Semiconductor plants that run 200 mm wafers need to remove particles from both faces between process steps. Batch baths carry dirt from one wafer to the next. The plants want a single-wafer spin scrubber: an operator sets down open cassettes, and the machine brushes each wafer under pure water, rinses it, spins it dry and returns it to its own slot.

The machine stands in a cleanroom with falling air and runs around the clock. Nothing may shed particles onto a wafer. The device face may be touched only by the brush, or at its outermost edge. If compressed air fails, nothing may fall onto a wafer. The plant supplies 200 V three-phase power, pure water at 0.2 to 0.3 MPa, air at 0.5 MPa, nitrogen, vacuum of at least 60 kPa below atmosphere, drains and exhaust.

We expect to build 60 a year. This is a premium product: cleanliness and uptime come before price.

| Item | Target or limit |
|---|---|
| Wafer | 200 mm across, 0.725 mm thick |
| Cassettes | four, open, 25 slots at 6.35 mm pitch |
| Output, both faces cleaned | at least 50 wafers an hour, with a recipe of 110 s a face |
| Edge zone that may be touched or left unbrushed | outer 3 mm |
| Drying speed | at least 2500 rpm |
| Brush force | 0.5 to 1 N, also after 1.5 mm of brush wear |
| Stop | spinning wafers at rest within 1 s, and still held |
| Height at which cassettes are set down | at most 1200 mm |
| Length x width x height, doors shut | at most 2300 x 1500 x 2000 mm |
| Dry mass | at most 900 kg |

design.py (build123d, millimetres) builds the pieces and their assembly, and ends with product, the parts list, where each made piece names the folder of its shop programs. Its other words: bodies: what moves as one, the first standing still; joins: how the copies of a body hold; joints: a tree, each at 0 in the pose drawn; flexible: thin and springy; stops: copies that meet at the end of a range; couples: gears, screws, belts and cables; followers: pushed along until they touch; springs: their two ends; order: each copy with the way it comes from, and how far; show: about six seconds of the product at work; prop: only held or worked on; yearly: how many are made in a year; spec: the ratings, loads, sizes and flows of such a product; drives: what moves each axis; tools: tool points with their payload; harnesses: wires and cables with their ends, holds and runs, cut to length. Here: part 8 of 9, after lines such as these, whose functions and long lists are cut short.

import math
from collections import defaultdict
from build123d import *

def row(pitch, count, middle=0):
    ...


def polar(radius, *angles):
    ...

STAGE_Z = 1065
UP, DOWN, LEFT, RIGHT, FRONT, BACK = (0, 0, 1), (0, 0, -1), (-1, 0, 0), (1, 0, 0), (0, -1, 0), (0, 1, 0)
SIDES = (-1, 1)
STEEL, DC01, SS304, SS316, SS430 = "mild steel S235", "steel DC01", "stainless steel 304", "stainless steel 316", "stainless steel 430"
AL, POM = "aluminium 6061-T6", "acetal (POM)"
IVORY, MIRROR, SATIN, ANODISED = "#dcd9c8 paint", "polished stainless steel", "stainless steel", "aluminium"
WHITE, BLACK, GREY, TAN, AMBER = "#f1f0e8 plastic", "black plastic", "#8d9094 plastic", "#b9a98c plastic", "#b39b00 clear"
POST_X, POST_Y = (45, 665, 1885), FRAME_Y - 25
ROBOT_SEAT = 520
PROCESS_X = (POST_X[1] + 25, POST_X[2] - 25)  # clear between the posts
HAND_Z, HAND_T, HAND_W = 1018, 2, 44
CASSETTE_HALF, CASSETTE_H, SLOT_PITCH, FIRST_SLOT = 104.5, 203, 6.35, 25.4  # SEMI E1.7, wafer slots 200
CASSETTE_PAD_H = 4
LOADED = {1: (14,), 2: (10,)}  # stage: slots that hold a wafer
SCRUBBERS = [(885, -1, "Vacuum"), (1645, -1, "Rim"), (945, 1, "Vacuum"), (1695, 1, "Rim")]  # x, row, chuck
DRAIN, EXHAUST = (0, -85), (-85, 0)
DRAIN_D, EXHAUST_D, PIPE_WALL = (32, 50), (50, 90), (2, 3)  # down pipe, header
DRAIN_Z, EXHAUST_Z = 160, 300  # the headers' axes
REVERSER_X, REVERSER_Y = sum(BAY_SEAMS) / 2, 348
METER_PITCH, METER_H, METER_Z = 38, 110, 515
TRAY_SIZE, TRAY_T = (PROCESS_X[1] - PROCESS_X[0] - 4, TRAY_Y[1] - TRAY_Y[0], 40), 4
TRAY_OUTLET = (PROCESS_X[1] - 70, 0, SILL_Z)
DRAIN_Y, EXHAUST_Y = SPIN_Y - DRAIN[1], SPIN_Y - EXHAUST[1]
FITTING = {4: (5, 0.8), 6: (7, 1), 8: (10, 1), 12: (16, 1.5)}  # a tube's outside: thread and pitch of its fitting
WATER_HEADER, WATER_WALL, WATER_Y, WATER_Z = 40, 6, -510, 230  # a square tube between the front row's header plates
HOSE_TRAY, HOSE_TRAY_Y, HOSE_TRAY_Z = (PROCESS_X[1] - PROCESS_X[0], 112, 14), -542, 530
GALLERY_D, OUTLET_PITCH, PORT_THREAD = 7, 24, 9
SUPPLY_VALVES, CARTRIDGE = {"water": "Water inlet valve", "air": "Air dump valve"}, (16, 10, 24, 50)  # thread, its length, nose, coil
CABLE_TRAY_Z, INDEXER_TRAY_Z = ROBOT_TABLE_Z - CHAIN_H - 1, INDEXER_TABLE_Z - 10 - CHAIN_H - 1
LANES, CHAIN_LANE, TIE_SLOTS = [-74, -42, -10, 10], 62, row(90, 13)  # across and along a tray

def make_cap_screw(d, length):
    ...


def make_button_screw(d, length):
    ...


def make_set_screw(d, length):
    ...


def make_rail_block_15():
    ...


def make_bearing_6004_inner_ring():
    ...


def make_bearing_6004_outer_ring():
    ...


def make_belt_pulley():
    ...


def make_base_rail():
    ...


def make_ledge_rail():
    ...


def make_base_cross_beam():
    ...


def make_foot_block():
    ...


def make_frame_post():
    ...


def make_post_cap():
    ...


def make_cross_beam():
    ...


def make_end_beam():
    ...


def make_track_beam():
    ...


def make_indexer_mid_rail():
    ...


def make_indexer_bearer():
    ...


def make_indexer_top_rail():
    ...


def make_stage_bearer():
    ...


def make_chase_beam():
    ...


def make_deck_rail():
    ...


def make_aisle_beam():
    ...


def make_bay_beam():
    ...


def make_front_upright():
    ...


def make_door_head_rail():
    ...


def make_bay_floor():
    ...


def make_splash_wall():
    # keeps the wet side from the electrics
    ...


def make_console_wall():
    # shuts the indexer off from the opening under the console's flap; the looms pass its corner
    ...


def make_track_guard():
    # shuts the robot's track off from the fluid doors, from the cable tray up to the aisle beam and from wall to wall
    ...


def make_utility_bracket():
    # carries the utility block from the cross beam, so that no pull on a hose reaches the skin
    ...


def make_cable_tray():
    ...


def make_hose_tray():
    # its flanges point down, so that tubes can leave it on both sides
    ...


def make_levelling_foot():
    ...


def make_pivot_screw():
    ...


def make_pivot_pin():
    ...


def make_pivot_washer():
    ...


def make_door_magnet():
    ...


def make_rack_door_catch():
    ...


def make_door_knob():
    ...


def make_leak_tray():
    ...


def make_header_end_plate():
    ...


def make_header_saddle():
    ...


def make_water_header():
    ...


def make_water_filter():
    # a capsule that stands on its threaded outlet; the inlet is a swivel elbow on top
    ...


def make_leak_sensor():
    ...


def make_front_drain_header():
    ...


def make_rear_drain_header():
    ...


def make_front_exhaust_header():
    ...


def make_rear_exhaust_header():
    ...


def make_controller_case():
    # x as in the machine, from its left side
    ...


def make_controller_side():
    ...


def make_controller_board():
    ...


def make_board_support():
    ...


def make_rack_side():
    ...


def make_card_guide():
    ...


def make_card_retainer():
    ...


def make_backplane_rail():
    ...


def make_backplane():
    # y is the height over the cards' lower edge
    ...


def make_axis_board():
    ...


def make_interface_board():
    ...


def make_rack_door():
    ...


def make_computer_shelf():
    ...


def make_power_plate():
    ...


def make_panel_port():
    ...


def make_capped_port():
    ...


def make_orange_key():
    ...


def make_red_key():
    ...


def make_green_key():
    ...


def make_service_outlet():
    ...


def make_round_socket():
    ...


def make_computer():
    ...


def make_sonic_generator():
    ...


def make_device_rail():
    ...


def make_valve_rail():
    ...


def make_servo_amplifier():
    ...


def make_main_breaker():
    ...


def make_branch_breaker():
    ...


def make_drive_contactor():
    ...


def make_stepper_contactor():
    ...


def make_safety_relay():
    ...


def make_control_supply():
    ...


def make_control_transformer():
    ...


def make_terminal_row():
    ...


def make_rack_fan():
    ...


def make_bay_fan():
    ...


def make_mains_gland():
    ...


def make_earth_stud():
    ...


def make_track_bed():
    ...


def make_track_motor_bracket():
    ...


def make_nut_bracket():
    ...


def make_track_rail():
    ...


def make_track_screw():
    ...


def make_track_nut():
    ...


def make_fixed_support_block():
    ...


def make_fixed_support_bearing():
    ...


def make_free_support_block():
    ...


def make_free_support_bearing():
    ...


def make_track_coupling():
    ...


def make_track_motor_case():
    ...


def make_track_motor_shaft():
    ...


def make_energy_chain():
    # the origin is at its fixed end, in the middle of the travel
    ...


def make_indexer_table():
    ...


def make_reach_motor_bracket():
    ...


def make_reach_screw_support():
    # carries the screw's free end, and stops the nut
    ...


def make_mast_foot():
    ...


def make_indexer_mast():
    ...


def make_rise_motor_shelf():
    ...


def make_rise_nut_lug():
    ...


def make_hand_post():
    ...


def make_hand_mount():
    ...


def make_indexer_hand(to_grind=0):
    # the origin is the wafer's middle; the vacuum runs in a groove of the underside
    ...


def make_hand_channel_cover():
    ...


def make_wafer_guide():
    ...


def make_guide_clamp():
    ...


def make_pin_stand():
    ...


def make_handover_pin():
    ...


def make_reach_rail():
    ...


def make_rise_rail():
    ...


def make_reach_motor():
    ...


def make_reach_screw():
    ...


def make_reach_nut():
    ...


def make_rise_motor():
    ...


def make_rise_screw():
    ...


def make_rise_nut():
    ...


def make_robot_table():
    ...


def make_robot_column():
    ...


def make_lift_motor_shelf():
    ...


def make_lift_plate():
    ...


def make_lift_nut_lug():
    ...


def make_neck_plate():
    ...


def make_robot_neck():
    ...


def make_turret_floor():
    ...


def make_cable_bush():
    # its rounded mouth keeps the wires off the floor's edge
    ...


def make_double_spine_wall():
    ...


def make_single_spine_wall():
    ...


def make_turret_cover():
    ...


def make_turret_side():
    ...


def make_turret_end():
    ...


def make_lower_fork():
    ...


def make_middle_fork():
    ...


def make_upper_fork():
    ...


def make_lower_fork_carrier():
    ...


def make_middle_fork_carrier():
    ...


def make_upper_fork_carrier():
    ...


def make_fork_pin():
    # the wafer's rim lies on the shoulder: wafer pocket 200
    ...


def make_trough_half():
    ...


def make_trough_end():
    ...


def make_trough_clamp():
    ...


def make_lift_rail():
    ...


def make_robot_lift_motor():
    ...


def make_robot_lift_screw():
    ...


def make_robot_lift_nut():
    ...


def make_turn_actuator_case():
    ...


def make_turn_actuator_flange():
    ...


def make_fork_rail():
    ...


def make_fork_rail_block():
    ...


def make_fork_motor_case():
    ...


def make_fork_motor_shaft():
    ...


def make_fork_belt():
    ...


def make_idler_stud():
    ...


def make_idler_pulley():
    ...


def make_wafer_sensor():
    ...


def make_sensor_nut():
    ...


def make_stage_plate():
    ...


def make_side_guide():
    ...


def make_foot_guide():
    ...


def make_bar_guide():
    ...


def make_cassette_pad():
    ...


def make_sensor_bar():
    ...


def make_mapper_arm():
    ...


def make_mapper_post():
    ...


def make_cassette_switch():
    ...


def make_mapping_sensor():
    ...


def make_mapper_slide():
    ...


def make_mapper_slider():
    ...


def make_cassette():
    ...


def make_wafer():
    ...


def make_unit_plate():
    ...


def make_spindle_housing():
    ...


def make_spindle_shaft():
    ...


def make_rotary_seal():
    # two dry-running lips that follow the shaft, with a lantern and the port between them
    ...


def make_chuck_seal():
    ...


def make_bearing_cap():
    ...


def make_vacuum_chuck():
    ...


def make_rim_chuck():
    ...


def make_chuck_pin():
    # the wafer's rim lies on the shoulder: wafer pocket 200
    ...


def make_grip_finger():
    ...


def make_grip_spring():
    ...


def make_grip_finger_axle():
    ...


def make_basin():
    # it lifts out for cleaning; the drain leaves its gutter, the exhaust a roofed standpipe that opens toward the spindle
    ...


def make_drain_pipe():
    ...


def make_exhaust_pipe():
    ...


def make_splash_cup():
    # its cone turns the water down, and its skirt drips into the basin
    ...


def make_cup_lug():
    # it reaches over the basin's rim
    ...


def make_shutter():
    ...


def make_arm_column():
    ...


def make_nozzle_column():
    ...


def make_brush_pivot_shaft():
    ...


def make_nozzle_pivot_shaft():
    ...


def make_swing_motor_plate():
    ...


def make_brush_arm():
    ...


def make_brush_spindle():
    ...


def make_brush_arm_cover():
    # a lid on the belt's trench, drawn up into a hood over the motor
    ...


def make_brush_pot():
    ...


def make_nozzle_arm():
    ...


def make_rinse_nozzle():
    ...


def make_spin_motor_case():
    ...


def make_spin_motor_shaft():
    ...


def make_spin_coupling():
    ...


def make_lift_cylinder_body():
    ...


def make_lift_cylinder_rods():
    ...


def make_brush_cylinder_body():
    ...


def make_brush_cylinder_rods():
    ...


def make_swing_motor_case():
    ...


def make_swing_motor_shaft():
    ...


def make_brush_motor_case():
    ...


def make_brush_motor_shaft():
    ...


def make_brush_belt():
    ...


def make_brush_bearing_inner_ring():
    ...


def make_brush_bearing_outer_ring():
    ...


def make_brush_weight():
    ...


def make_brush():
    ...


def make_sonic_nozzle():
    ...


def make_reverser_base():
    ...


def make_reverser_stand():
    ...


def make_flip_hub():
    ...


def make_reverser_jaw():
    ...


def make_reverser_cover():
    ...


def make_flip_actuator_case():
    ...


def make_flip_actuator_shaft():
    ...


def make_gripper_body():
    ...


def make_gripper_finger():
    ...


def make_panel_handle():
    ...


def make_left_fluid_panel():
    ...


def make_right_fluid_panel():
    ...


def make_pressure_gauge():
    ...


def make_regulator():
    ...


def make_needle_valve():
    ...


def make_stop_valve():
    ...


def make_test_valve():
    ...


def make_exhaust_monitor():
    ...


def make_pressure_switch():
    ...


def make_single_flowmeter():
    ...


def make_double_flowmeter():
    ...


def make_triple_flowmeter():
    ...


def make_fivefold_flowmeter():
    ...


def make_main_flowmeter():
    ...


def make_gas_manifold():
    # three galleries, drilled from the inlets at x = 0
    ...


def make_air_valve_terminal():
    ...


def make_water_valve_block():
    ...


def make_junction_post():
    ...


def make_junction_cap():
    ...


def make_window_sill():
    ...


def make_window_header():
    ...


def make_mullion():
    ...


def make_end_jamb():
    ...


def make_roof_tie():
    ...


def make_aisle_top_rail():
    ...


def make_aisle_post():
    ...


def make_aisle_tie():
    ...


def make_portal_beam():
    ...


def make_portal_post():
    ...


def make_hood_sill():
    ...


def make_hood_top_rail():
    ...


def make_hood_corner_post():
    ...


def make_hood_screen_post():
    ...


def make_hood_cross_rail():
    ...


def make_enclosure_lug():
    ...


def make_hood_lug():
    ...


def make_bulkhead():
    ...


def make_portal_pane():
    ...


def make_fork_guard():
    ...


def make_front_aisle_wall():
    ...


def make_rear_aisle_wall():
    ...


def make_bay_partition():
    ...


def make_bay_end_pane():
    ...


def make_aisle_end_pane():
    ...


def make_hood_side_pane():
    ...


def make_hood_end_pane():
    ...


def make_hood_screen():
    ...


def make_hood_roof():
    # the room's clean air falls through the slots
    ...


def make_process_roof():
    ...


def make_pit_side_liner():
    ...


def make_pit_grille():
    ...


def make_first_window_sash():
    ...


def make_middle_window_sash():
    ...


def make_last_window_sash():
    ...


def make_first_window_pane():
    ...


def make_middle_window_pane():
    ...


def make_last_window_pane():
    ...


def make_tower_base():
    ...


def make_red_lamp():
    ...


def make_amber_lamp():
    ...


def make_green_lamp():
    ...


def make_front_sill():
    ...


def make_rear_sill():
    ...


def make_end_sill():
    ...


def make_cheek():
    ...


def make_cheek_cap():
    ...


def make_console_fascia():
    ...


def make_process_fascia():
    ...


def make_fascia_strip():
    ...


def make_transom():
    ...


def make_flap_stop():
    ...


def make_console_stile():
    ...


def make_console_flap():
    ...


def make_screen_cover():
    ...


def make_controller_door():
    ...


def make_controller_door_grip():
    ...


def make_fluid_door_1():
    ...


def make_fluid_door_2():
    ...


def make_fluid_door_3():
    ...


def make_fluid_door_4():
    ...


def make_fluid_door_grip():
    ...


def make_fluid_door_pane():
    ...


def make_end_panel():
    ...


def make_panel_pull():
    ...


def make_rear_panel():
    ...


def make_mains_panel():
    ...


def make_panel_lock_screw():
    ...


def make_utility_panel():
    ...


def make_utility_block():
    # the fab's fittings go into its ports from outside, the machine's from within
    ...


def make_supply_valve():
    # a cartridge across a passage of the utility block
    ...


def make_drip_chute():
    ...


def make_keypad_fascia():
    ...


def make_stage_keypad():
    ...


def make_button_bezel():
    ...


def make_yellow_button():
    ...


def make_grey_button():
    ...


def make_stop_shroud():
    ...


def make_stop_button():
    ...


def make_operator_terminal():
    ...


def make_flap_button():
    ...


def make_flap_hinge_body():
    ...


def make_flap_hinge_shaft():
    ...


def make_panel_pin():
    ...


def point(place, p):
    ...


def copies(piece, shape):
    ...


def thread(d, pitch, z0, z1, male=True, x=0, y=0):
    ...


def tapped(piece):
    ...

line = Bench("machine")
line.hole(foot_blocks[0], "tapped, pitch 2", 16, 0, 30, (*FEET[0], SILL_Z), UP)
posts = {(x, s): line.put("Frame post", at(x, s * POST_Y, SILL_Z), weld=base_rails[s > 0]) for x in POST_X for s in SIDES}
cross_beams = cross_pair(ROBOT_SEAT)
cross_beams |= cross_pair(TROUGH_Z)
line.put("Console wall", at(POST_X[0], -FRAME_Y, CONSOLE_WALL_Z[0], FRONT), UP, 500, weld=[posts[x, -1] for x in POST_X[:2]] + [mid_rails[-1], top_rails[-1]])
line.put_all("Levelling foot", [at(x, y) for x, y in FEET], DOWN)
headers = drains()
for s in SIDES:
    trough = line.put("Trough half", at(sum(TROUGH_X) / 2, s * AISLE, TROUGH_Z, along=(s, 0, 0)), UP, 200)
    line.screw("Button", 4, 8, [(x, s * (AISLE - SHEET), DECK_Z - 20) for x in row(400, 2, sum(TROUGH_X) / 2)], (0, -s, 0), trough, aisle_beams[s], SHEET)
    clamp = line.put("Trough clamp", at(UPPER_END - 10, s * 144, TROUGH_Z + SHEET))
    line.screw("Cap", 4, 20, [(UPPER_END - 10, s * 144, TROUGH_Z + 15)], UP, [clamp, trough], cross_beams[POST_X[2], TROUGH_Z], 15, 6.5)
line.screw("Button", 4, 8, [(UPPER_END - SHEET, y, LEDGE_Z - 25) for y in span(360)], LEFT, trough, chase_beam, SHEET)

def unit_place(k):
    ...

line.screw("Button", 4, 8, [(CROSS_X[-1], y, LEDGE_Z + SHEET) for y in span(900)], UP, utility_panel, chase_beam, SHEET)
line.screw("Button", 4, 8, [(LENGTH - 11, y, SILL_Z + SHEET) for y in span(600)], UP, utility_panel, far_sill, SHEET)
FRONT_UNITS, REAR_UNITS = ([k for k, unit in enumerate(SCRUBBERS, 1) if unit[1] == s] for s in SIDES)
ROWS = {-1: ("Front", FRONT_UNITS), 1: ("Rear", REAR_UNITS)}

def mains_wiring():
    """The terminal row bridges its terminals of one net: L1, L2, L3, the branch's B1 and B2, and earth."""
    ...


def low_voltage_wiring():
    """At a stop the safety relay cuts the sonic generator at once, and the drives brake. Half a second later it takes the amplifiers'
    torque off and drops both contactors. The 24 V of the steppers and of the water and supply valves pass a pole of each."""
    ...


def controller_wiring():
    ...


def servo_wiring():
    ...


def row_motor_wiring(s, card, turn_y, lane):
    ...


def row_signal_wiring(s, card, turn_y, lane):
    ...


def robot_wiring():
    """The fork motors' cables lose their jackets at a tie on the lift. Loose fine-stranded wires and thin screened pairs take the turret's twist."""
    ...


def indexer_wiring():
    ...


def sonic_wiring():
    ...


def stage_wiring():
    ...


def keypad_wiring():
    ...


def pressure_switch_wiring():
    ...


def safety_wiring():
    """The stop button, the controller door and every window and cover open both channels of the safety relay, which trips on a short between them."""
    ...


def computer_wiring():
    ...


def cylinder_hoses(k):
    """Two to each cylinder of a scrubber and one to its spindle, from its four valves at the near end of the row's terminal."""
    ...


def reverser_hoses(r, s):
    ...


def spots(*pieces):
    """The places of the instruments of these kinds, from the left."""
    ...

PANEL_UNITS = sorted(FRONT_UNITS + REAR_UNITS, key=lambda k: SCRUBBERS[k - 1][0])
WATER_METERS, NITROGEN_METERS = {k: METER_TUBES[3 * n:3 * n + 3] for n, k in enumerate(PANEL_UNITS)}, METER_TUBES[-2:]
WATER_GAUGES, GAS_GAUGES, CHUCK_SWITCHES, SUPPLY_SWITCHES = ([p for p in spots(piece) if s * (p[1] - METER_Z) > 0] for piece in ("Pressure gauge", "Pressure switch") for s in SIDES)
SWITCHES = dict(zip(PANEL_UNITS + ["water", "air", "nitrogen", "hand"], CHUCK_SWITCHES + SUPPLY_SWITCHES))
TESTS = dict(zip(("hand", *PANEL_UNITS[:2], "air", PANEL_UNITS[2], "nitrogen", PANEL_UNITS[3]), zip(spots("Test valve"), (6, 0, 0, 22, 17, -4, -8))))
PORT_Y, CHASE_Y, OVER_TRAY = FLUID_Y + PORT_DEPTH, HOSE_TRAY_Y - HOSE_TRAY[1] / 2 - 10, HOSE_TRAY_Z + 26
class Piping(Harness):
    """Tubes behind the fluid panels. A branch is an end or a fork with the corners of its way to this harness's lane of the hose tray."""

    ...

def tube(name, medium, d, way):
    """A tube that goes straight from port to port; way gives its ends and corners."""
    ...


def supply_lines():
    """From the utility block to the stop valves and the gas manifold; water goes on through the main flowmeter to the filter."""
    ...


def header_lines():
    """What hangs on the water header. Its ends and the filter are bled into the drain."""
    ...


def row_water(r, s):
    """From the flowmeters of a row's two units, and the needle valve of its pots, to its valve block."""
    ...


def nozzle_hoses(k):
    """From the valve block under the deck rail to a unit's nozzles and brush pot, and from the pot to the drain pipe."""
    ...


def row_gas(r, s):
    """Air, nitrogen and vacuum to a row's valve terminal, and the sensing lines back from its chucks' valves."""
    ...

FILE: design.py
def panel_gas():
    """From the gas manifold to the regulators, gauges and test valves, and on to the flowmeters and pressure switches."""
    h, gases = Piping("Panel gas"), ("air", "air", "nitrogen", "nitrogen")
    for n, (gas, regulator, gauge) in enumerate(zip(gases, spots("Regulator"), GAS_GAUGES)):
        h.line(gas, 6, h.branch(h.outlet(gas, n % 2, 6)), h.branch(h.valve("Regulator", regulator)))
        tube(f"Regulator gauge {n + 1}", gas, 4, lambda h: (h.valve("Regulator", regulator, UP), h.valve("Pressure gauge", gauge, DOWN)))
    (x, z), (u, v) = GAS_GAUGES[4:]
    h.line("vacuum", 4, h.branch(h.outlet("vacuum", 2, 4)), (h.valve("Pressure gauge", (u, v), DOWN), (u, PORT_Y, v - 50), (u - 16, h.y, OVER_TRAY + 40), (u - 16, h.y, HOSE_TRAY_Z + 6)))
    tube("Air supply gauge", "air", 4, lambda h: (outlet := h.outlet("air", 3, 4), Vector(h.spot(outlet)) + (0, 30, 0), (x - 20, PORT_Y + 20, z - 60), (x, PORT_Y, z - 50),
                                                   h.valve("Pressure gauge", (x, z), DOWN)))
    switch = lambda h, use: h.readout("Pressure switch", SWITCHES[use])
    h.line("nitrogen", 4, h.branch(h.outlet("nitrogen", 2, 4)), h.test_inlet("nitrogen"))
    for use, ((x, z), beside) in TESTS.items():
        u, v = SWITCHES[use]
        loop = (x, -578, z), (x - 22, -578, z + 36)
        if use in ("hand", "air"):
            h.line("air" if use == "air" else "vacuum", 4, h.from_below(h.valve("Test valve", (x, z)), x - 26, *loop), h.branch(switch(h, use)))
            continue
        way = [(x, -590, z)] if v < METER_Z else [*loop, (x - 22, CHASE_Y, HOSE_TRAY_Z - 30), (x - 22, CHASE_Y, OVER_TRAY), (u + 12, -590, v - 60)]
        gas = "vacuum" if use in PANEL_UNITS and SCRUBBERS[use - 1][2] == "Vacuum" else "nitrogen"
        tube(f"Pressure switch line, {use}", gas, 4, lambda h: (h.valve("Test valve", (x, z)), *way, (u + 12, -590, v), switch(h, use)))
    h.tie_down()

    h = Piping("Air to its test valve")
    outlet, (valve, *way, _) = h.outlet("air", 2, 4), h.test_inlet("air")
    x, _, z = h.spot(outlet)
    h.hose("air", 4, valve, h.run(valve, *way, (x, -596, z - 90), (x, -596, z), outlet))

    h = Piping("Nitrogen to the flowmeters")  # under the tray
    for (x, z), passage, meter in zip(spots("Regulator")[2:], row(METER_PITCH, 2, WATER_METERS[PANEL_UNITS[1]][1][0]), NITROGEN_METERS):
        low = HOSE_TRAY_Z - 40
        down = h.valve("Regulator", (x, z), DOWN), (passage, PORT_Y - 8, z - 100), (passage, PORT_Y - 8, low), (passage + 50, h.y, low)
        inlet = h.meter(meter, -1)
        level = h.spot(inlet)[2]
        h.line("nitrogen", 6, down, (inlet, (meter[0], PORT_Y + 28, level), (meter[0] - 50, h.y - 6, level + 18)))
    h.tie_down(DOWN)


def exhaust_lines():
    """Two monitors watch the exhaust headers, the third the air in the front drain."""
    *of_headers, (x, z) = spots("Exhaust monitor")
    h, u = Piping("Drain monitor"), PROCESS_X[1] - 2
    monitor = h.readout("Exhaust monitor", (x, z))
    mount = h.run(monitor, (x + 12, -606, z), (u - 1, -592, z), h.stick(posts[POST_X[2], -1], (u, -POST_Y, z), BACK), radius=18)
    mount = h.run(mount, (u, -DRAIN_Y, z), h.stick(cross_beams[POST_X[2], ROBOT_SEAT], (u, -DRAIN_Y, ROBOT_SEAT - 25), UP), radius=70)
    h.hose("exhaust", 4, monitor, h.run(mount, h.tapping(headers[-1][0], 4, PIPE_WALL[1] + 1, (u, -DRAIN_Y, DRAIN_Z + DRAIN_D[1] / 2), UP)))
    h, ((a, b),) = Piping("Exhaust monitors"), polar(EXHAUST_D[0] / 2 + 3, 235)
    u, v = SCRUBBERS[0][0] + EXHAUST[0] + a, b - EXHAUST_Y
    high, low = (h.hold((u, v, z), UP, tie="Exhaust pipe-1") for z in (675, 505))
    h.run(high, low)
    for s, (x, z), tap in zip(SIDES, of_headers, (748, 780)):
        monitor = h.readout("Exhaust monitor", (x, z))
        h.run(monitor, (u, v, z), high, radius=50)
        way = [h.under_aisle(low, tap, 4, (u, v, 465), (u - 25, v + 15, 450), (u - 15, v + 60, 460)), (tap, EXHAUST_Y, CABLE_TRAY_Z - 8)] if s > 0 else [low]
        h.hose("exhaust", 4, monitor, h.run(*way, h.tapping(headers[s][1], 4, PIPE_WALL[1] + 1, (tap, s * EXHAUST_Y, EXHAUST_Z + EXHAUST_D[1] / 2), UP)))


def drain_lines():
    """Mist that settles in an exhaust header runs down into the drain header; the leak tray empties into the fab's floor drain."""
    for s, (name, _) in ROWS.items():
        (drain, exhaust), wall = headers[s], PIPE_WALL[1] + 1
        high, low = (REVERSER_X - 60, s * EXHAUST_Y, EXHAUST_Z - EXHAUST_D[1] / 2), (REVERSER_X, s * DRAIN_Y, DRAIN_Z + DRAIN_D[1] / 2)
        level = (high[2] + low[2]) / 2
        tube(f"{name} exhaust drain", "water", 6, lambda h: (h.tapping(exhaust, 6, wall, high, DOWN), (*high[:2], level), (*low[:2], level), h.tapping(drain, 6, wall, low, UP)))
    line.hole("Leak tray-1", "clear", GALLERY_D, 0, TRAY_T, TRAY_OUTLET, DOWN)  # the hose's fitting is cemented under it
    tube("Leak tray drain", "water", 12, lambda h: (h.fitting("Leak tray-1", TRAY_OUTLET, DOWN), h.loose("open", (*TRAY_OUTLET[:2], 10), UP)))


mains_wiring()
low_voltage_wiring()
controller_wiring()
servo_wiring()
row_motor_wiring(-1, 4, -140, LANES[3])
row_motor_wiring(1, 2, 190, LANES[2])
row_signal_wiring(-1, 3, -170, LANES[2])
row_signal_wiring(1, 2, 235, LANES[1])
robot_wiring()
indexer_wiring()
sonic_wiring()
stage_wiring()
keypad_wiring()
pressure_switch_wiring()
safety_wiring()
computer_wiring()
for number in FRONT_UNITS + REAR_UNITS:
    cylinder_hoses(number)
    nozzle_hoses(number)
for number, side in enumerate(SIDES, 1):
    reverser_hoses(number, side)
    row_water(number, side)
    row_gas(number, side)
supply_lines()
header_lines()
panel_gas()
exhaust_lines()
drain_lines()

# ---------------------------------------------------------------- Product
PICK_LIFT = math.floor(STAGE_Z + CASSETTE_PAD_H + FIRST_SLOT + LOADED[1][-1] * SLOT_PITCH - 1 - HAND_Z - HAND_T)  # under the top wafer


def unit_point(k, *p):
    return point(unit_place(k), p)


def busy(**moves):
    """The same moves in the three units that scrub while the robot serves the second."""
    return {f"{joint.replace('_', ' ')} {k}": value for joint, value in moves.items() for k in (1, 3, 4)}


if __name__ == "__main__":
    assembly = Compound(children=[
        *copies("Base rail", make_base_rail()),  # Base rail
        *copies("Base cross beam", make_base_cross_beam()),  # Base cross beam
        *copies("Foot block", make_foot_block()),  # Foot block
        *copies("Bay floor", make_bay_floor()),  # Bay floor
        *copies("Frame post", make_frame_post()),  # Frame post
        *copies("Post cap", make_post_cap()),  # Post cap
        *copies("Cross beam", make_cross_beam()),  # Cross beam
        *copies("End beam", make_end_beam()),  # End beam
        *copies("Track beam", make_track_beam()),  # Track beam
        *copies("Indexer mid rail", make_indexer_mid_rail()),  # Indexer mid rail
        *copies("Indexer top rail", make_indexer_top_rail()),  # Indexer top rail
        *copies("Deck rail", make_deck_rail()),  # Deck rail
        *copies("Aisle beam", make_aisle_beam()),  # Aisle beam
        *copies("Bay beam", make_bay_beam()),  # Bay beam
        *copies("Indexer bearer", make_indexer_bearer()),  # Indexer bearer
        *copies("Stage bearer", make_stage_bearer()),  # Stage bearer
        *copies("Chase beam", make_chase_beam()),  # Chase beam
        *copies("Front upright", make_front_upright()),  # Front upright
        *copies("Door head rail", make_door_head_rail()),  # Door head rail
        *copies("Ledge rail", make_ledge_rail()),  # Ledge rail
        *copies("Splash wall", make_splash_wall()),  # Splash wall
        *copies("Console wall", make_console_wall()),  # Console wall
        *copies("Cable tray", make_cable_tray()),  # Cable tray
        *copies("Track guard", make_track_guard()),  # Track guard
        *copies("Utility bracket", make_utility_bracket()),  # Utility bracket
        *copies("Hose tray", make_hose_tray()),  # Hose tray
        *copies("Levelling foot", make_levelling_foot()),  # Levelling foot
        *copies("Leak tray", make_leak_tray()),  # Leak tray
        *copies("Header end plate", make_header_end_plate()),  # Header end plate
        *copies("Header saddle", make_header_saddle()),  # Header saddle
        *copies("Water header", make_water_header()),  # Water header
        *copies("Leak sensor", make_leak_sensor()),  # Leak sensor
        *copies("Water filter", make_water_filter()),  # Water filter
        *copies("Front drain header", make_front_drain_header()),  # Front drain header
        *copies("Front exhaust header", make_front_exhaust_header()),  # Front exhaust header
        *copies("Rear drain header", make_rear_drain_header()),  # Rear drain header
        *copies("Rear exhaust header", make_rear_exhaust_header()),  # Rear exhaust header
        *copies("Controller case", make_controller_case()),  # Controller case
        *copies("Controller side", make_controller_side()),  # Controller side
        *copies("Controller board", make_controller_board()),  # Controller board
        *copies("Board support", make_board_support()),  # Board support
        *copies("Panel port", make_panel_port()),  # Panel port
        *copies("Capped port", make_capped_port()),  # Capped port
        *copies("Orange key", make_orange_key()),  # Orange key
        *copies("Red key", make_red_key()),  # Red key
        *copies("Green key", make_green_key()),  # Green key
        *copies("Service outlet", make_service_outlet()),  # Service outlet
        *copies("Round socket", make_round_socket()),  # Round socket
        *copies("Rack side", make_rack_side()),  # Rack side
        *copies("Card guide", make_card_guide()),  # Card guide
        *copies("Card retainer", make_card_retainer()),  # Card retainer
        *copies("Backplane rail", make_backplane_rail()),  # Backplane rail
        *copies("Interface board", make_interface_board()),  # Interface board
        *copies("Axis board", make_axis_board()),  # Axis board
        *copies("Backplane", make_backplane()),  # Backplane
        *copies("Computer shelf", make_computer_shelf()),  # Computer shelf
        *copies("Computer", make_computer()),  # Computer
        *copies("Sonic generator", make_sonic_generator()),  # Sonic generator
        *copies("Rack door", make_rack_door()),  # Rack door
        *copies("Door magnet", make_door_magnet()),  # Door magnet
        *copies("Fluid door catch", make_rack_door_catch()),  # Fluid door catch
        *copies("Rack door catch", make_rack_door_catch()),  # Rack door catch
        *copies("Pivot washer", make_pivot_washer()),  # Pivot washer
        *copies("Pivot pin", make_pivot_pin()),  # Pivot pin
        *copies("Power plate", make_power_plate()),  # Power plate
        *copies("Device rail", make_device_rail()),  # Device rail
        *copies("Valve rail", make_valve_rail()),  # Valve rail
        *copies("Main breaker", make_main_breaker()),  # Main breaker
        *copies("Branch breaker", make_branch_breaker()),  # Branch breaker
        *copies("Drive contactor", make_drive_contactor()),  # Drive contactor
        *copies("Stepper contactor", make_stepper_contactor()),  # Stepper contactor
        *copies("Safety relay", make_safety_relay()),  # Safety relay
        *copies("Control supply", make_control_supply()),  # Control supply
        *copies("Control transformer", make_control_transformer()),  # Control transformer
        *copies("Terminal row", make_terminal_row()),  # Terminal row
        *copies("Mains gland", make_mains_gland()),  # Mains gland
        *copies("Earth stud", make_earth_stud()),  # Earth stud
        *copies("Rack fan", make_rack_fan()),  # Rack fan
        *copies("Bay fan", make_bay_fan()),  # Bay fan
        *copies("Servo amplifier", make_servo_amplifier()),  # Servo amplifier
        *copies("Track bed", make_track_bed()),  # Track bed
        *copies("Track rail", make_track_rail()),  # Track rail
        *copies("Rail block 15", make_rail_block_15()),  # Rail block 15
        *copies("Track screw", make_track_screw()),  # Track screw
        *copies("Track nut", make_track_nut()),  # Track nut
        *copies("Nut bracket", make_nut_bracket()),  # Nut bracket
        *copies("Free support block", make_free_support_block()),  # Free support block
        *copies("Free support bearing", make_free_support_bearing()),  # Free support bearing
        *copies("Fixed support block", make_fixed_support_block()),  # Fixed support block
        *copies("Fixed support bearing", make_fixed_support_bearing()),  # Fixed support bearing
        *copies("Track coupling", make_track_coupling()),  # Track coupling
        *copies("Track motor bracket", make_track_motor_bracket()),  # Track motor bracket
        *copies("Track motor case", make_track_motor_case()),  # Track motor case
        *copies("Track motor shaft", make_track_motor_shaft()),  # Track motor shaft
        *copies("Energy chain", make_energy_chain()),  # Energy chain
        *copies("Indexer table", make_indexer_table()),  # Indexer table
        *copies("Reach rail", make_reach_rail()),  # Reach rail
        *copies("Mast foot", make_mast_foot()),  # Mast foot
        *copies("Indexer mast", make_indexer_mast()),  # Indexer mast
        *copies("Rise rail", make_rise_rail()),  # Rise rail
        *copies("Rise motor shelf", make_rise_motor_shelf()),  # Rise motor shelf
        *copies("Rise motor", make_rise_motor()),  # Rise motor
        *copies("Rise screw", make_rise_screw()),  # Rise screw
        *copies("Rise nut", make_rise_nut()),  # Rise nut
        *copies("Rise nut lug", make_rise_nut_lug()),  # Rise nut lug
        *copies("Hand post", make_hand_post()),  # Hand post
        *copies("Hand mount", make_hand_mount()),  # Hand mount
        *copies("Indexer hand", make_indexer_hand()),  # Indexer hand
        *copies("Hand channel cover", make_hand_channel_cover()),  # Hand channel cover
        *copies("Wafer guide", make_wafer_guide()),  # Wafer guide
        *copies("Guide clamp", make_guide_clamp()),  # Guide clamp
        *copies("Reach nut", make_reach_nut()),  # Reach nut
        *copies("Reach motor bracket", make_reach_motor_bracket()),  # Reach motor bracket
        *copies("Reach screw support", make_reach_screw_support()),  # Reach screw support
        *copies("Reach motor", make_reach_motor()),  # Reach motor
        *copies("Reach screw", make_reach_screw()),  # Reach screw
        *copies("Pin stand", make_pin_stand()),  # Pin stand
        *copies("Handover pin", make_handover_pin()),  # Handover pin
        *copies("Robot column", make_robot_column()),  # Robot column
        *copies("Lift rail", make_lift_rail()),  # Lift rail
        *copies("Lift motor shelf", make_lift_motor_shelf()),  # Lift motor shelf
        *copies("Robot lift motor", make_robot_lift_motor()),  # Robot lift motor
        *copies("Robot lift screw", make_robot_lift_screw()),  # Robot lift screw
        *copies("Robot lift nut", make_robot_lift_nut()),  # Robot lift nut
        *copies("Lift nut lug", make_lift_nut_lug()),  # Lift nut lug
        *copies("Lift plate", make_lift_plate()),  # Lift plate
        *copies("Neck plate", make_neck_plate()),  # Neck plate
        *copies("Robot neck", make_robot_neck()),  # Robot neck
        *copies("Turn actuator case", make_turn_actuator_case()),  # Turn actuator case
        *copies("Turn actuator flange", make_turn_actuator_flange()),  # Turn actuator flange
        *copies("Robot table", make_robot_table()),  # Robot table
        *copies("Trough half", make_trough_half()),  # Trough half
        *copies("Trough clamp", make_trough_clamp()),  # Trough clamp
        *copies("Trough end", make_trough_end()),  # Trough end
        *copies("Turret floor", make_turret_floor()),  # Turret floor
        *copies("Cable bush", make_cable_bush()),  # Cable bush
        *copies("Double spine wall", make_double_spine_wall()),  # Double spine wall
        *copies("Fork motor case", make_fork_motor_case()),  # Fork motor case
        *copies("Fork motor shaft", make_fork_motor_shaft()),  # Fork motor shaft
        *copies("Fork rail", make_fork_rail()),  # Fork rail
        *copies("Fork rail block", make_fork_rail_block()),  # Fork rail block
        *copies("Belt pulley", make_belt_pulley()),  # Belt pulley
        *copies("Idler stud", make_idler_stud()),  # Idler stud
        *copies("Idler pulley", make_idler_pulley()),  # Idler pulley
        *copies("Fork belt", make_fork_belt()),  # Fork belt
        *copies("Lower fork carrier", make_lower_fork_carrier()),  # Lower fork carrier
        *copies("Upper fork carrier", make_upper_fork_carrier()),  # Upper fork carrier
        *copies("Single spine wall", make_single_spine_wall()),  # Single spine wall
        *copies("Middle fork carrier", make_middle_fork_carrier()),  # Middle fork carrier
        *copies("Turret side", make_turret_side()),  # Turret side
        *copies("Turret end", make_turret_end()),  # Turret end
        *copies("Turret cover", make_turret_cover()),  # Turret cover
        *copies("Wafer sensor", make_wafer_sensor()),  # Wafer sensor
        *copies("Sensor nut", make_sensor_nut()),  # Sensor nut
        *copies("Lower fork", make_lower_fork()),  # Lower fork
        *copies("Fork pin", make_fork_pin()),  # Fork pin
        *copies("Wafer", make_wafer()),  # Wafer
        *copies("Middle fork", make_middle_fork()),  # Middle fork
        *copies("Upper fork", make_upper_fork()),  # Upper fork
        *copies("Mapper slide", make_mapper_slide()),  # Mapper slide
        *copies("Mapper slider", make_mapper_slider()),  # Mapper slider
        *copies("Mapper post", make_mapper_post()),  # Mapper post
        *copies("Stage plate", make_stage_plate()),  # Stage plate
        *copies("Side guide", make_side_guide()),  # Side guide
        *copies("Foot guide", make_foot_guide()),  # Foot guide
        *copies("Bar guide", make_bar_guide()),  # Bar guide
        *copies("Cassette pad", make_cassette_pad()),  # Cassette pad
        *copies("Sensor bar", make_sensor_bar()),  # Sensor bar
        *copies("Cassette switch", make_cassette_switch()),  # Cassette switch
        *copies("Mapper arm", make_mapper_arm()),  # Mapper arm

        *copies("Mapping sensor", make_mapping_sensor()),  # Mapping sensor
        *copies("Cassette", make_cassette()),  # Cassette
        *copies("Unit plate", make_unit_plate()),  # Unit plate
        *copies("Spindle housing", make_spindle_housing()),  # Spindle housing
        *copies("Rotary seal", make_rotary_seal()),  # Rotary seal
        *copies("Chuck seal", make_chuck_seal()),  # Chuck seal
        *copies("Spindle shaft", make_spindle_shaft()),  # Spindle shaft
        *copies("Bearing 6004 inner ring", make_bearing_6004_inner_ring()),  # Bearing 6004 inner ring
        *copies("Bearing 6004 outer ring", make_bearing_6004_outer_ring()),  # Bearing 6004 outer ring
        *copies("Bearing cap", make_bearing_cap()),  # Bearing cap
        *copies("Spin coupling", make_spin_coupling()),  # Spin coupling
        *copies("Spin motor case", make_spin_motor_case()),  # Spin motor case
        *copies("Spin motor shaft", make_spin_motor_shaft()),  # Spin motor shaft
        *copies("Basin", make_basin()),  # Basin
        *copies("Drain pipe", make_drain_pipe()),  # Drain pipe
        *copies("Exhaust pipe", make_exhaust_pipe()),  # Exhaust pipe
        *copies("Vacuum chuck", make_vacuum_chuck()),  # Vacuum chuck
        *copies("Lift cylinder body", make_lift_cylinder_body()),  # Lift cylinder body
        *copies("Lift cylinder rods", make_lift_cylinder_rods()),  # Lift cylinder rods
        *copies("Brush cylinder body", make_brush_cylinder_body()),  # Brush cylinder body
        *copies("Brush cylinder rods", make_brush_cylinder_rods()),  # Brush cylinder rods
        *copies("Splash cup", make_splash_cup()),  # Splash cup
        *copies("Cup lug", make_cup_lug()),  # Cup lug
        *copies("Shutter", make_shutter()),  # Shutter
        *copies("Brush pot", make_brush_pot()),  # Brush pot
        *copies("Rinse nozzle", make_rinse_nozzle()),  # Rinse nozzle
        *copies("Arm column", make_arm_column()),  # Arm column
        *copies("Nozzle column", make_nozzle_column()),  # Nozzle column
        *copies("Swing motor plate", make_swing_motor_plate()),  # Swing motor plate
        *copies("Swing motor case", make_swing_motor_case()),  # Swing motor case
        *copies("Swing motor shaft", make_swing_motor_shaft()),  # Swing motor shaft
        *copies("Brush pivot shaft", make_brush_pivot_shaft()),  # Brush pivot shaft
        *copies("Brush arm", make_brush_arm()),  # Brush arm
        *copies("Brush bearing inner ring", make_brush_bearing_inner_ring()),  # Brush bearing inner ring
        *copies("Brush bearing outer ring", make_brush_bearing_outer_ring()),  # Brush bearing outer ring
        *copies("Brush spindle", make_brush_spindle()),  # Brush spindle
        *copies("Brush weight", make_brush_weight()),  # Brush weight
        *copies("Brush motor case", make_brush_motor_case()),  # Brush motor case
        *copies("Brush motor shaft", make_brush_motor_shaft()),  # Brush motor shaft
        *copies("Brush belt", make_brush_belt()),  # Brush belt
        *copies("Brush", make_brush()),  # Brush
        *copies("Brush arm cover", make_brush_arm_cover()),  # Brush arm cover
        *copies("Nozzle pivot shaft", make_nozzle_pivot_shaft()),  # Nozzle pivot shaft
        *copies("Nozzle arm", make_nozzle_arm()),  # Nozzle arm
        *copies("Sonic nozzle", make_sonic_nozzle()),  # Sonic nozzle
        *copies("Rim chuck", make_rim_chuck()),  # Rim chuck
        *copies("Chuck pin", make_chuck_pin()),  # Chuck pin
        *copies("Grip finger", make_grip_finger()),  # Grip finger
        *copies("Grip spring", make_grip_spring()),  # Grip spring
        *copies("Grip finger axle", make_grip_finger_axle()),  # Grip finger axle
        *copies("Reverser base", make_reverser_base()),  # Reverser base
        *copies("Reverser stand", make_reverser_stand()),  # Reverser stand
        *copies("Flip actuator case", make_flip_actuator_case()),  # Flip actuator case
        *copies("Flip actuator shaft", make_flip_actuator_shaft()),  # Flip actuator shaft
        *copies("Flip hub", make_flip_hub()),  # Flip hub
        *copies("Gripper body", make_gripper_body()),  # Gripper body
        *copies("Gripper finger", make_gripper_finger()),  # Gripper finger
        *copies("Reverser jaw", make_reverser_jaw()),  # Reverser jaw
        *copies("Reverser cover", make_reverser_cover()),  # Reverser cover
        *copies("Left fluid panel", make_left_fluid_panel()),  # Left fluid panel
        *copies("Panel handle", make_panel_handle()),  # Panel handle
        *copies("Pressure gauge", make_pressure_gauge()),  # Pressure gauge
        *copies("Regulator", make_regulator()),  # Regulator
        *copies("Needle valve", make_needle_valve()),  # Needle valve
        *copies("Test valve", make_test_valve()),  # Test valve
        *copies("Exhaust monitor", make_exhaust_monitor()),  # Exhaust monitor
        *copies("Pressure switch", make_pressure_switch()),  # Pressure switch
        *copies("Single flowmeter", make_single_flowmeter()),  # Single flowmeter
        *copies("Double flowmeter", make_double_flowmeter()),  # Double flowmeter
        *copies("Triple flowmeter", make_triple_flowmeter()),  # Triple flowmeter
        *copies("Main flowmeter", make_main_flowmeter()),  # Main flowmeter
        *copies("Air valve terminal", make_air_valve_terminal()),  # Air valve terminal
        *copies("Water valve block", make_water_valve_block()),  # Water valve block
        *copies("Right fluid panel", make_right_fluid_panel()),  # Right fluid panel
        *copies("Stop valve", make_stop_valve()),  # Stop valve
        *copies("Fivefold flowmeter", make_fivefold_flowmeter()),  # Fivefold flowmeter
        *copies("Gas manifold", make_gas_manifold()),  # Gas manifold
        *copies("Pit grille", make_pit_grille()),  # Pit grille
        *copies("Pit side liner", make_pit_side_liner()),  # Pit side liner
        *copies("Window sill", make_window_sill()),  # Window sill
        *copies("Junction post", make_junction_post()),  # Junction post
        *copies("Mullion", make_mullion()),  # Mullion
        *copies("End jamb", make_end_jamb()),  # End jamb
        *copies("Window header", make_window_header()),  # Window header
        *copies("Roof tie", make_roof_tie()),  # Roof tie
        *copies("Aisle top rail", make_aisle_top_rail()),  # Aisle top rail
        *copies("Aisle post", make_aisle_post()),  # Aisle post
        *copies("Hood sill", make_hood_sill()),  # Hood sill
        *copies("Hood screen post", make_hood_screen_post()),  # Hood screen post
        *copies("Hood top rail", make_hood_top_rail()),  # Hood top rail
        *copies("Hood corner post", make_hood_corner_post()),  # Hood corner post
        *copies("Hood lug", make_hood_lug()),  # Hood lug
        *copies("Enclosure lug", make_enclosure_lug()),  # Enclosure lug
        *copies("Junction cap", make_junction_cap()),  # Junction cap
        *copies("Portal beam", make_portal_beam()),  # Portal beam
        *copies("Aisle tie", make_aisle_tie()),  # Aisle tie
        *copies("Hood cross rail", make_hood_cross_rail()),  # Hood cross rail
        *copies("Portal post", make_portal_post()),  # Portal post
        *copies("Bulkhead", make_bulkhead()),  # Bulkhead
        *copies("Tower base", make_tower_base()),  # Tower base
        *copies("Red lamp", make_red_lamp()),  # Red lamp
        *copies("Amber lamp", make_amber_lamp()),  # Amber lamp
        *copies("Green lamp", make_green_lamp()),  # Green lamp
        *copies("Portal pane", make_portal_pane()),  # Portal pane
        *copies("Fork guard", make_fork_guard()),  # Fork guard
        *copies("Aisle end pane", make_aisle_end_pane()),  # Aisle end pane
        *copies("Front aisle wall", make_front_aisle_wall()),  # Front aisle wall
        *copies("Bay partition", make_bay_partition()),  # Bay partition
        *copies("Bay end pane", make_bay_end_pane()),  # Bay end pane
        *copies("Hood side pane", make_hood_side_pane()),  # Hood side pane
        *copies("First window sash", make_first_window_sash()),  # First window sash
        *copies("First window pane", make_first_window_pane()),  # First window pane
        *copies("Door knob", make_door_knob()),  # Door knob
        *copies("Pivot screw", make_pivot_screw()),  # Pivot screw
        *copies("Middle window sash", make_middle_window_sash()),  # Middle window sash
        *copies("Middle window pane", make_middle_window_pane()),  # Middle window pane
        *copies("Last window sash", make_last_window_sash()),  # Last window sash
        *copies("Last window pane", make_last_window_pane()),  # Last window pane
        *copies("Rear aisle wall", make_rear_aisle_wall()),  # Rear aisle wall
        *copies("Hood end pane", make_hood_end_pane()),  # Hood end pane
        *copies("Hood screen", make_hood_screen()),  # Hood screen
        *copies("Hood roof", make_hood_roof()),  # Hood roof
        *copies("Process roof", make_process_roof()),  # Process roof
        *copies("Front sill", make_front_sill()),  # Front sill
        *copies("Rear sill", make_rear_sill()),  # Rear sill
        *copies("End sill", make_end_sill()),  # End sill
        *copies("Cheek", make_cheek()),  # Cheek
        *copies("Cheek cap", make_cheek_cap()),  # Cheek cap
        *copies("Transom", make_transom()),  # Transom
        *copies("Flap stop", make_flap_stop()),  # Flap stop
        *copies("Console stile", make_console_stile()),  # Console stile
        *copies("Console flap", make_console_flap()),  # Console flap
        *copies("Operator terminal", make_operator_terminal()),  # Operator terminal
        *copies("Screen cover", make_screen_cover()),  # Screen cover
        *copies("Flap button", make_flap_button()),  # Flap button
        *copies("Flap hinge body", make_flap_hinge_body()),  # Flap hinge body
        *copies("Flap hinge shaft", make_flap_hinge_shaft()),  # Flap hinge shaft
        *copies("Controller door", make_controller_door()),  # Controller door
        *copies("Controller door grip", make_controller_door_grip()),  # Controller door grip
        *copies("Fluid door 1", make_fluid_door_1()),  # Fluid door 1
        *copies("Fluid door grip", make_fluid_door_grip()),  # Fluid door grip
        *copies("Fluid door pane", make_fluid_door_pane()),  # Fluid door pane
        *copies("Fluid door 2", make_fluid_door_2()),  # Fluid door 2
        *copies("Fluid door 3", make_fluid_door_3()),  # Fluid door 3
        *copies("Fluid door 4", make_fluid_door_4()),  # Fluid door 4
        *copies("Console fascia", make_console_fascia()),  # Console fascia
        *copies("Button bezel", make_button_bezel()),  # Button bezel
        *copies("Yellow button", make_yellow_button()),  # Yellow button
        *copies("Process fascia", make_process_fascia()),  # Process fascia
        *copies("Grey button", make_grey_button()),  # Grey button
        *copies("Stop shroud", make_stop_shroud()),  # Stop shroud
        *copies("Stop button", make_stop_button()),  # Stop button
        *copies("Fascia strip", make_fascia_strip()),  # Fascia strip
        *copies("Keypad fascia", make_keypad_fascia()),  # Keypad fascia
        *copies("Stage keypad", make_stage_keypad()),  # Stage keypad
        *copies("Utility panel", make_utility_panel()),  # Utility panel
        *copies("Utility block", make_utility_block()),  # Utility block
        *copies("Water inlet valve", make_supply_valve()),  # Water inlet valve
        *copies("Air dump valve", make_supply_valve()),  # Air dump valve
        *copies("Drip chute", make_drip_chute()),  # Drip chute
        *copies("End panel", make_end_panel()),  # End panel
        *copies("Panel pull", make_panel_pull()),  # Panel pull
        *copies("Panel pin", make_panel_pin()),  # Panel pin
        *copies("Rear panel", make_rear_panel()),  # Rear panel
        *copies("Mains panel", make_mains_panel()),  # Mains panel
        *copies("Panel lock screw", make_panel_lock_screw()),  # Panel lock screw
        *copies("Button screw M3x4", make_button_screw(3, 4)),  # Button screw M3x4
        *copies("Button screw M3x6", make_button_screw(3, 6)),  # Button screw M3x6
        *copies("Button screw M3x8", make_button_screw(3, 8)),  # Button screw M3x8
        *copies("Button screw M3x10", make_button_screw(3, 10)),  # Button screw M3x10
        *copies("Button screw M3x20", make_button_screw(3, 20)),  # Button screw M3x20
        *copies("Button screw M4x6", make_button_screw(4, 6)),  # Button screw M4x6
        *copies("Button screw M4x8", make_button_screw(4, 8)),  # Button screw M4x8
        *copies("Button screw M4x10", make_button_screw(4, 10)),  # Button screw M4x10
        *copies("Button screw M4x12", make_button_screw(4, 12)),  # Button screw M4x12
        *copies("Button screw M4x20", make_button_screw(4, 20)),  # Button screw M4x20
        *copies("Button screw M5x8", make_button_screw(5, 8)),  # Button screw M5x8
        *copies("Button screw M5x10", make_button_screw(5, 10)),  # Button screw M5x10
        *copies("Button screw M5x25", make_button_screw(5, 25)),  # Button screw M5x25
        *copies("Cap screw M2.5x8", make_cap_screw(2.5, 8)),  # Cap screw M2.5x8
        *copies("Cap screw M2.5x12", make_cap_screw(2.5, 12)),  # Cap screw M2.5x12
        *copies("Cap screw M3x6", make_cap_screw(3, 6)),  # Cap screw M3x6
        *copies("Cap screw M3x8", make_cap_screw(3, 8)),  # Cap screw M3x8
        *copies("Cap screw M3x10", make_cap_screw(3, 10)),  # Cap screw M3x10
        *copies("Cap screw M3x12", make_cap_screw(3, 12)),  # Cap screw M3x12
        *copies("Cap screw M3x16", make_cap_screw(3, 16)),  # Cap screw M3x16
        *copies("Cap screw M3x25", make_cap_screw(3, 25)),  # Cap screw M3x25
        *copies("Cap screw M4x10", make_cap_screw(4, 10)),  # Cap screw M4x10
        *copies("Cap screw M4x12", make_cap_screw(4, 12)),  # Cap screw M4x12
        *copies("Cap screw M4x16", make_cap_screw(4, 16)),  # Cap screw M4x16
        *copies("Cap screw M4x20", make_cap_screw(4, 20)),  # Cap screw M4x20
        *copies("Cap screw M4x30", make_cap_screw(4, 30)),  # Cap screw M4x30
        *copies("Cap screw M4x40", make_cap_screw(4, 40)),  # Cap screw M4x40
        *copies("Cap screw M4x60", make_cap_screw(4, 60)),  # Cap screw M4x60
        *copies("Cap screw M5x12", make_cap_screw(5, 12)),  # Cap screw M5x12
        *copies("Cap screw M5x16", make_cap_screw(5, 16)),  # Cap screw M5x16
        *copies("Cap screw M5x20", make_cap_screw(5, 20)),  # Cap screw M5x20
        *copies("Cap screw M5x25", make_cap_screw(5, 25)),  # Cap screw M5x25
        *copies("Cap screw M6x12", make_cap_screw(6, 12)),  # Cap screw M6x12
        *copies("Cap screw M6x20", make_cap_screw(6, 20)),  # Cap screw M6x20
        *copies("Cap screw M6x50", make_cap_screw(6, 50)),  # Cap screw M6x50
        *copies("Set screw M4x6", make_set_screw(4, 6)),  # Set screw M4x6
    ])

product = {
    "name": "Wafer scrubber cleaning system, 200 mm, four spin units",
    "yearly": 60,
    "pieces": {
        "Rail block 15": {"bought": "profile rail and carriage 15, standard, 11.4 kN", "material": "bearing steel", "finish": "ground steel", "grams": 180, "threads": tapped("Rail block 15")},
        "Bearing 6004 inner ring": {"bought": "BEARING 6004"},
        "Bearing 6004 outer ring": {"bought": "BEARING 6004"},
        "Belt pulley": {"bought": "timing pulley GT2, 20 teeth, 6 mm belt, clamp hub, bore 5", "material": "aluminium 6061", "finish": ANODISED, "grams": 6},
        "Base rail": {"folder": "base_rail", "material": STEEL, "finish": IVORY},
        "Ledge rail": {"folder": "ledge_rail", "material": STEEL, "finish": IVORY},
        "Base cross beam": {"folder": "base_cross_beam", "material": STEEL, "finish": IVORY},
        "Foot block": {"folder": "foot_block", "material": STEEL, "finish": IVORY},
        "Frame post": {"folder": "frame_post", "material": STEEL, "finish": IVORY},
        "Post cap": {"folder": "post_cap", "material": STEEL, "finish": IVORY},
        "Cross beam": {"folder": "cross_beam", "material": STEEL, "finish": IVORY},
        "End beam": {"folder": "end_beam", "material": STEEL, "finish": IVORY},
        "Track beam": {"folder": "track_beam", "material": STEEL, "finish": IVORY},
        "Indexer mid rail": {"folder": "indexer_mid_rail", "material": STEEL, "finish": IVORY},
        "Indexer bearer": {"folder": "indexer_bearer", "material": STEEL, "finish": IVORY},
        "Indexer top rail": {"folder": "indexer_top_rail", "material": STEEL, "finish": IVORY},
        "Stage bearer": {"folder": "stage_bearer", "material": STEEL, "finish": IVORY},
        "Chase beam": {"folder": "chase_beam", "material": STEEL, "finish": IVORY},
        "Deck rail": {"folder": "deck_rail", "material": STEEL, "finish": IVORY},
        "Aisle beam": {"folder": "aisle_beam", "material": STEEL, "finish": IVORY},
        "Bay beam": {"folder": "bay_beam", "material": STEEL, "finish": IVORY},
        "Front upright": {"folder": "front_upright", "material": STEEL, "finish": IVORY},
        "Door head rail": {"folder": "door_head_rail", "material": STEEL, "finish": IVORY},
        "Bay floor": {"folder": "bay_floor", "material": STEEL, "finish": IVORY},
        "Splash wall": {"folder": "splash_wall", "material": DC01, "finish": IVORY},
        "Console wall": {"folder": "console_wall", "material": DC01, "finish": IVORY},
        "Cable tray": {"folder": "cable_tray", "material": DC01, "finish": IVORY},
        "Track guard": {"folder": "track_guard", "material": DC01, "finish": IVORY},
        "Utility bracket": {"folder": "utility_bracket", "material": STEEL, "finish": IVORY},
        "Levelling foot": {"bought": "levelling foot M16 x 40, base 80, 800 kg", "material": "steel", "finish": "zinc steel", "grams": 170, "threads": thread(16, 2, 35, 74)},
        "Pivot screw": {"bought": "shoulder screw 5 x 4 with thread M4, stainless", "material": "stainless steel", "finish": SATIN, "grams": 3, "threads": thread(4, 0.7, -6, 0)},
        "Pivot pin": {"bought": "ISO2338 5x16"},
        "Pivot washer": {"bought": "NYLON M5"},
        "Door magnet": {"bought": "pot magnet 13, 30 N, with two separate safety reed contacts 24 V whose four-core lead passes its stud M4", "material": "steel", "finish": "nickel", "grams": 18, "threads": thread(4, 0.7, -6, 0)},
        "Fluid door catch": {"bought": "pot magnet 13 with stud M4, 30 N", "material": "steel", "finish": "nickel", "grams": 18, "threads": thread(4, 0.7, -6, 0)},
        "Rack door catch": {"bought": "pot magnet 13 with stud M4, 30 N", "material": "steel", "finish": "nickel", "grams": 18, "threads": thread(4, 0.7, -6, 0)},
        "Door knob": {"bought": "snap-in pull knob 14", "material": "PA6", "finish": BLACK, "grams": 2},
        "Leak tray": {"folder": "leak_tray", "material": "PVC", "finish": GREY},
        "Header end plate": {"folder": "header_end_plate", "material": "PVC", "finish": GREY},
        "Hose tray": {"folder": "hose_tray", "material": DC01, "finish": IVORY},
        "Water header": {"folder": "water_header", "material": "PVC", "finish": GREY},
        "Water filter": {"bought": "capsule filter for pure water, 0.05 micron, 20 l/min, 0.5 MPa, with vent and drain, outlet M16 x 1.5", "material": "PP", "finish": WHITE, "grams": 320,
                         "threads": thread(*FITTING[12], -WATER_WALL - 3, 0)},
        "Leak sensor": {"bought": "optical leak sensor 24 V in a PVC foot", "material": "PVC", "finish": WHITE, "grams": 25},
        "Gas manifold": {"folder": "gas_manifold", "material": AL, "finish": ANODISED},
        "Utility block": {"folder": "utility_block", "material": "PVDF", "finish": WHITE},
        "Water inlet valve": {"bought": "pilot-operated 2/2 cartridge solenoid valve M16 x 1 for pure water, 24 V 1.8 W, shut at rest", "material": "PVDF", "finish": BLACK, "grams": 110, "threads": thread(CARTRIDGE[0], 1, -CARTRIDGE[1], 0)},
        "Air dump valve": {"bought": "pilot-operated 3/2 cartridge solenoid valve M16 x 1 for air, 24 V 1.8 W, vents at rest", "material": "brass", "finish": BLACK, "grams": 110, "threads": thread(CARTRIDGE[0], 1, -CARTRIDGE[1], 0)},
        "Drip chute": {"folder": "drip_chute", "material": SS304, "finish": SATIN},
        "Header saddle": {"folder": "header_saddle", "material": "PVC", "finish": GREY},
        "Front drain header": {"folder": "front_drain_header", "material": "PVC", "finish": GREY},
        "Rear drain header": {"folder": "rear_drain_header", "material": "PVC", "finish": GREY},
        "Front exhaust header": {"folder": "front_exhaust_header", "material": "PVC", "finish": GREY},
        "Rear exhaust header": {"folder": "rear_exhaust_header", "material": "PVC", "finish": GREY},
        "Controller case": {"folder": "controller_case", "material": DC01, "finish": IVORY},
        "Controller side": {"folder": "controller_side", "material": DC01, "finish": IVORY},
        "Controller board": {"folder": "controller_board", "material": "FR4", "finish": "#1f5c3a plastic"},
        "Board support": {"bought": "snap-in board support 20, for holes of 4", "material": "PA6", "finish": WHITE, "grams": 1},
        "Rack side": {"folder": "rack_side", "material": DC01, "finish": "yellow zinc steel"},
        "Card guide": {"folder": "card_guide", "material": AL, "finish": ANODISED},
        "Card retainer": {"folder": "card_retainer", "material": SS304, "finish": SATIN},
        "Backplane rail": {"folder": "backplane_rail", "material": AL, "finish": ANODISED},
        "Backplane": {"folder": "backplane", "material": "FR4", "finish": "#1f5c3a plastic"},
        "Axis board": {"folder": "axis_board", "material": "FR4", "finish": "#1f5c3a plastic"},
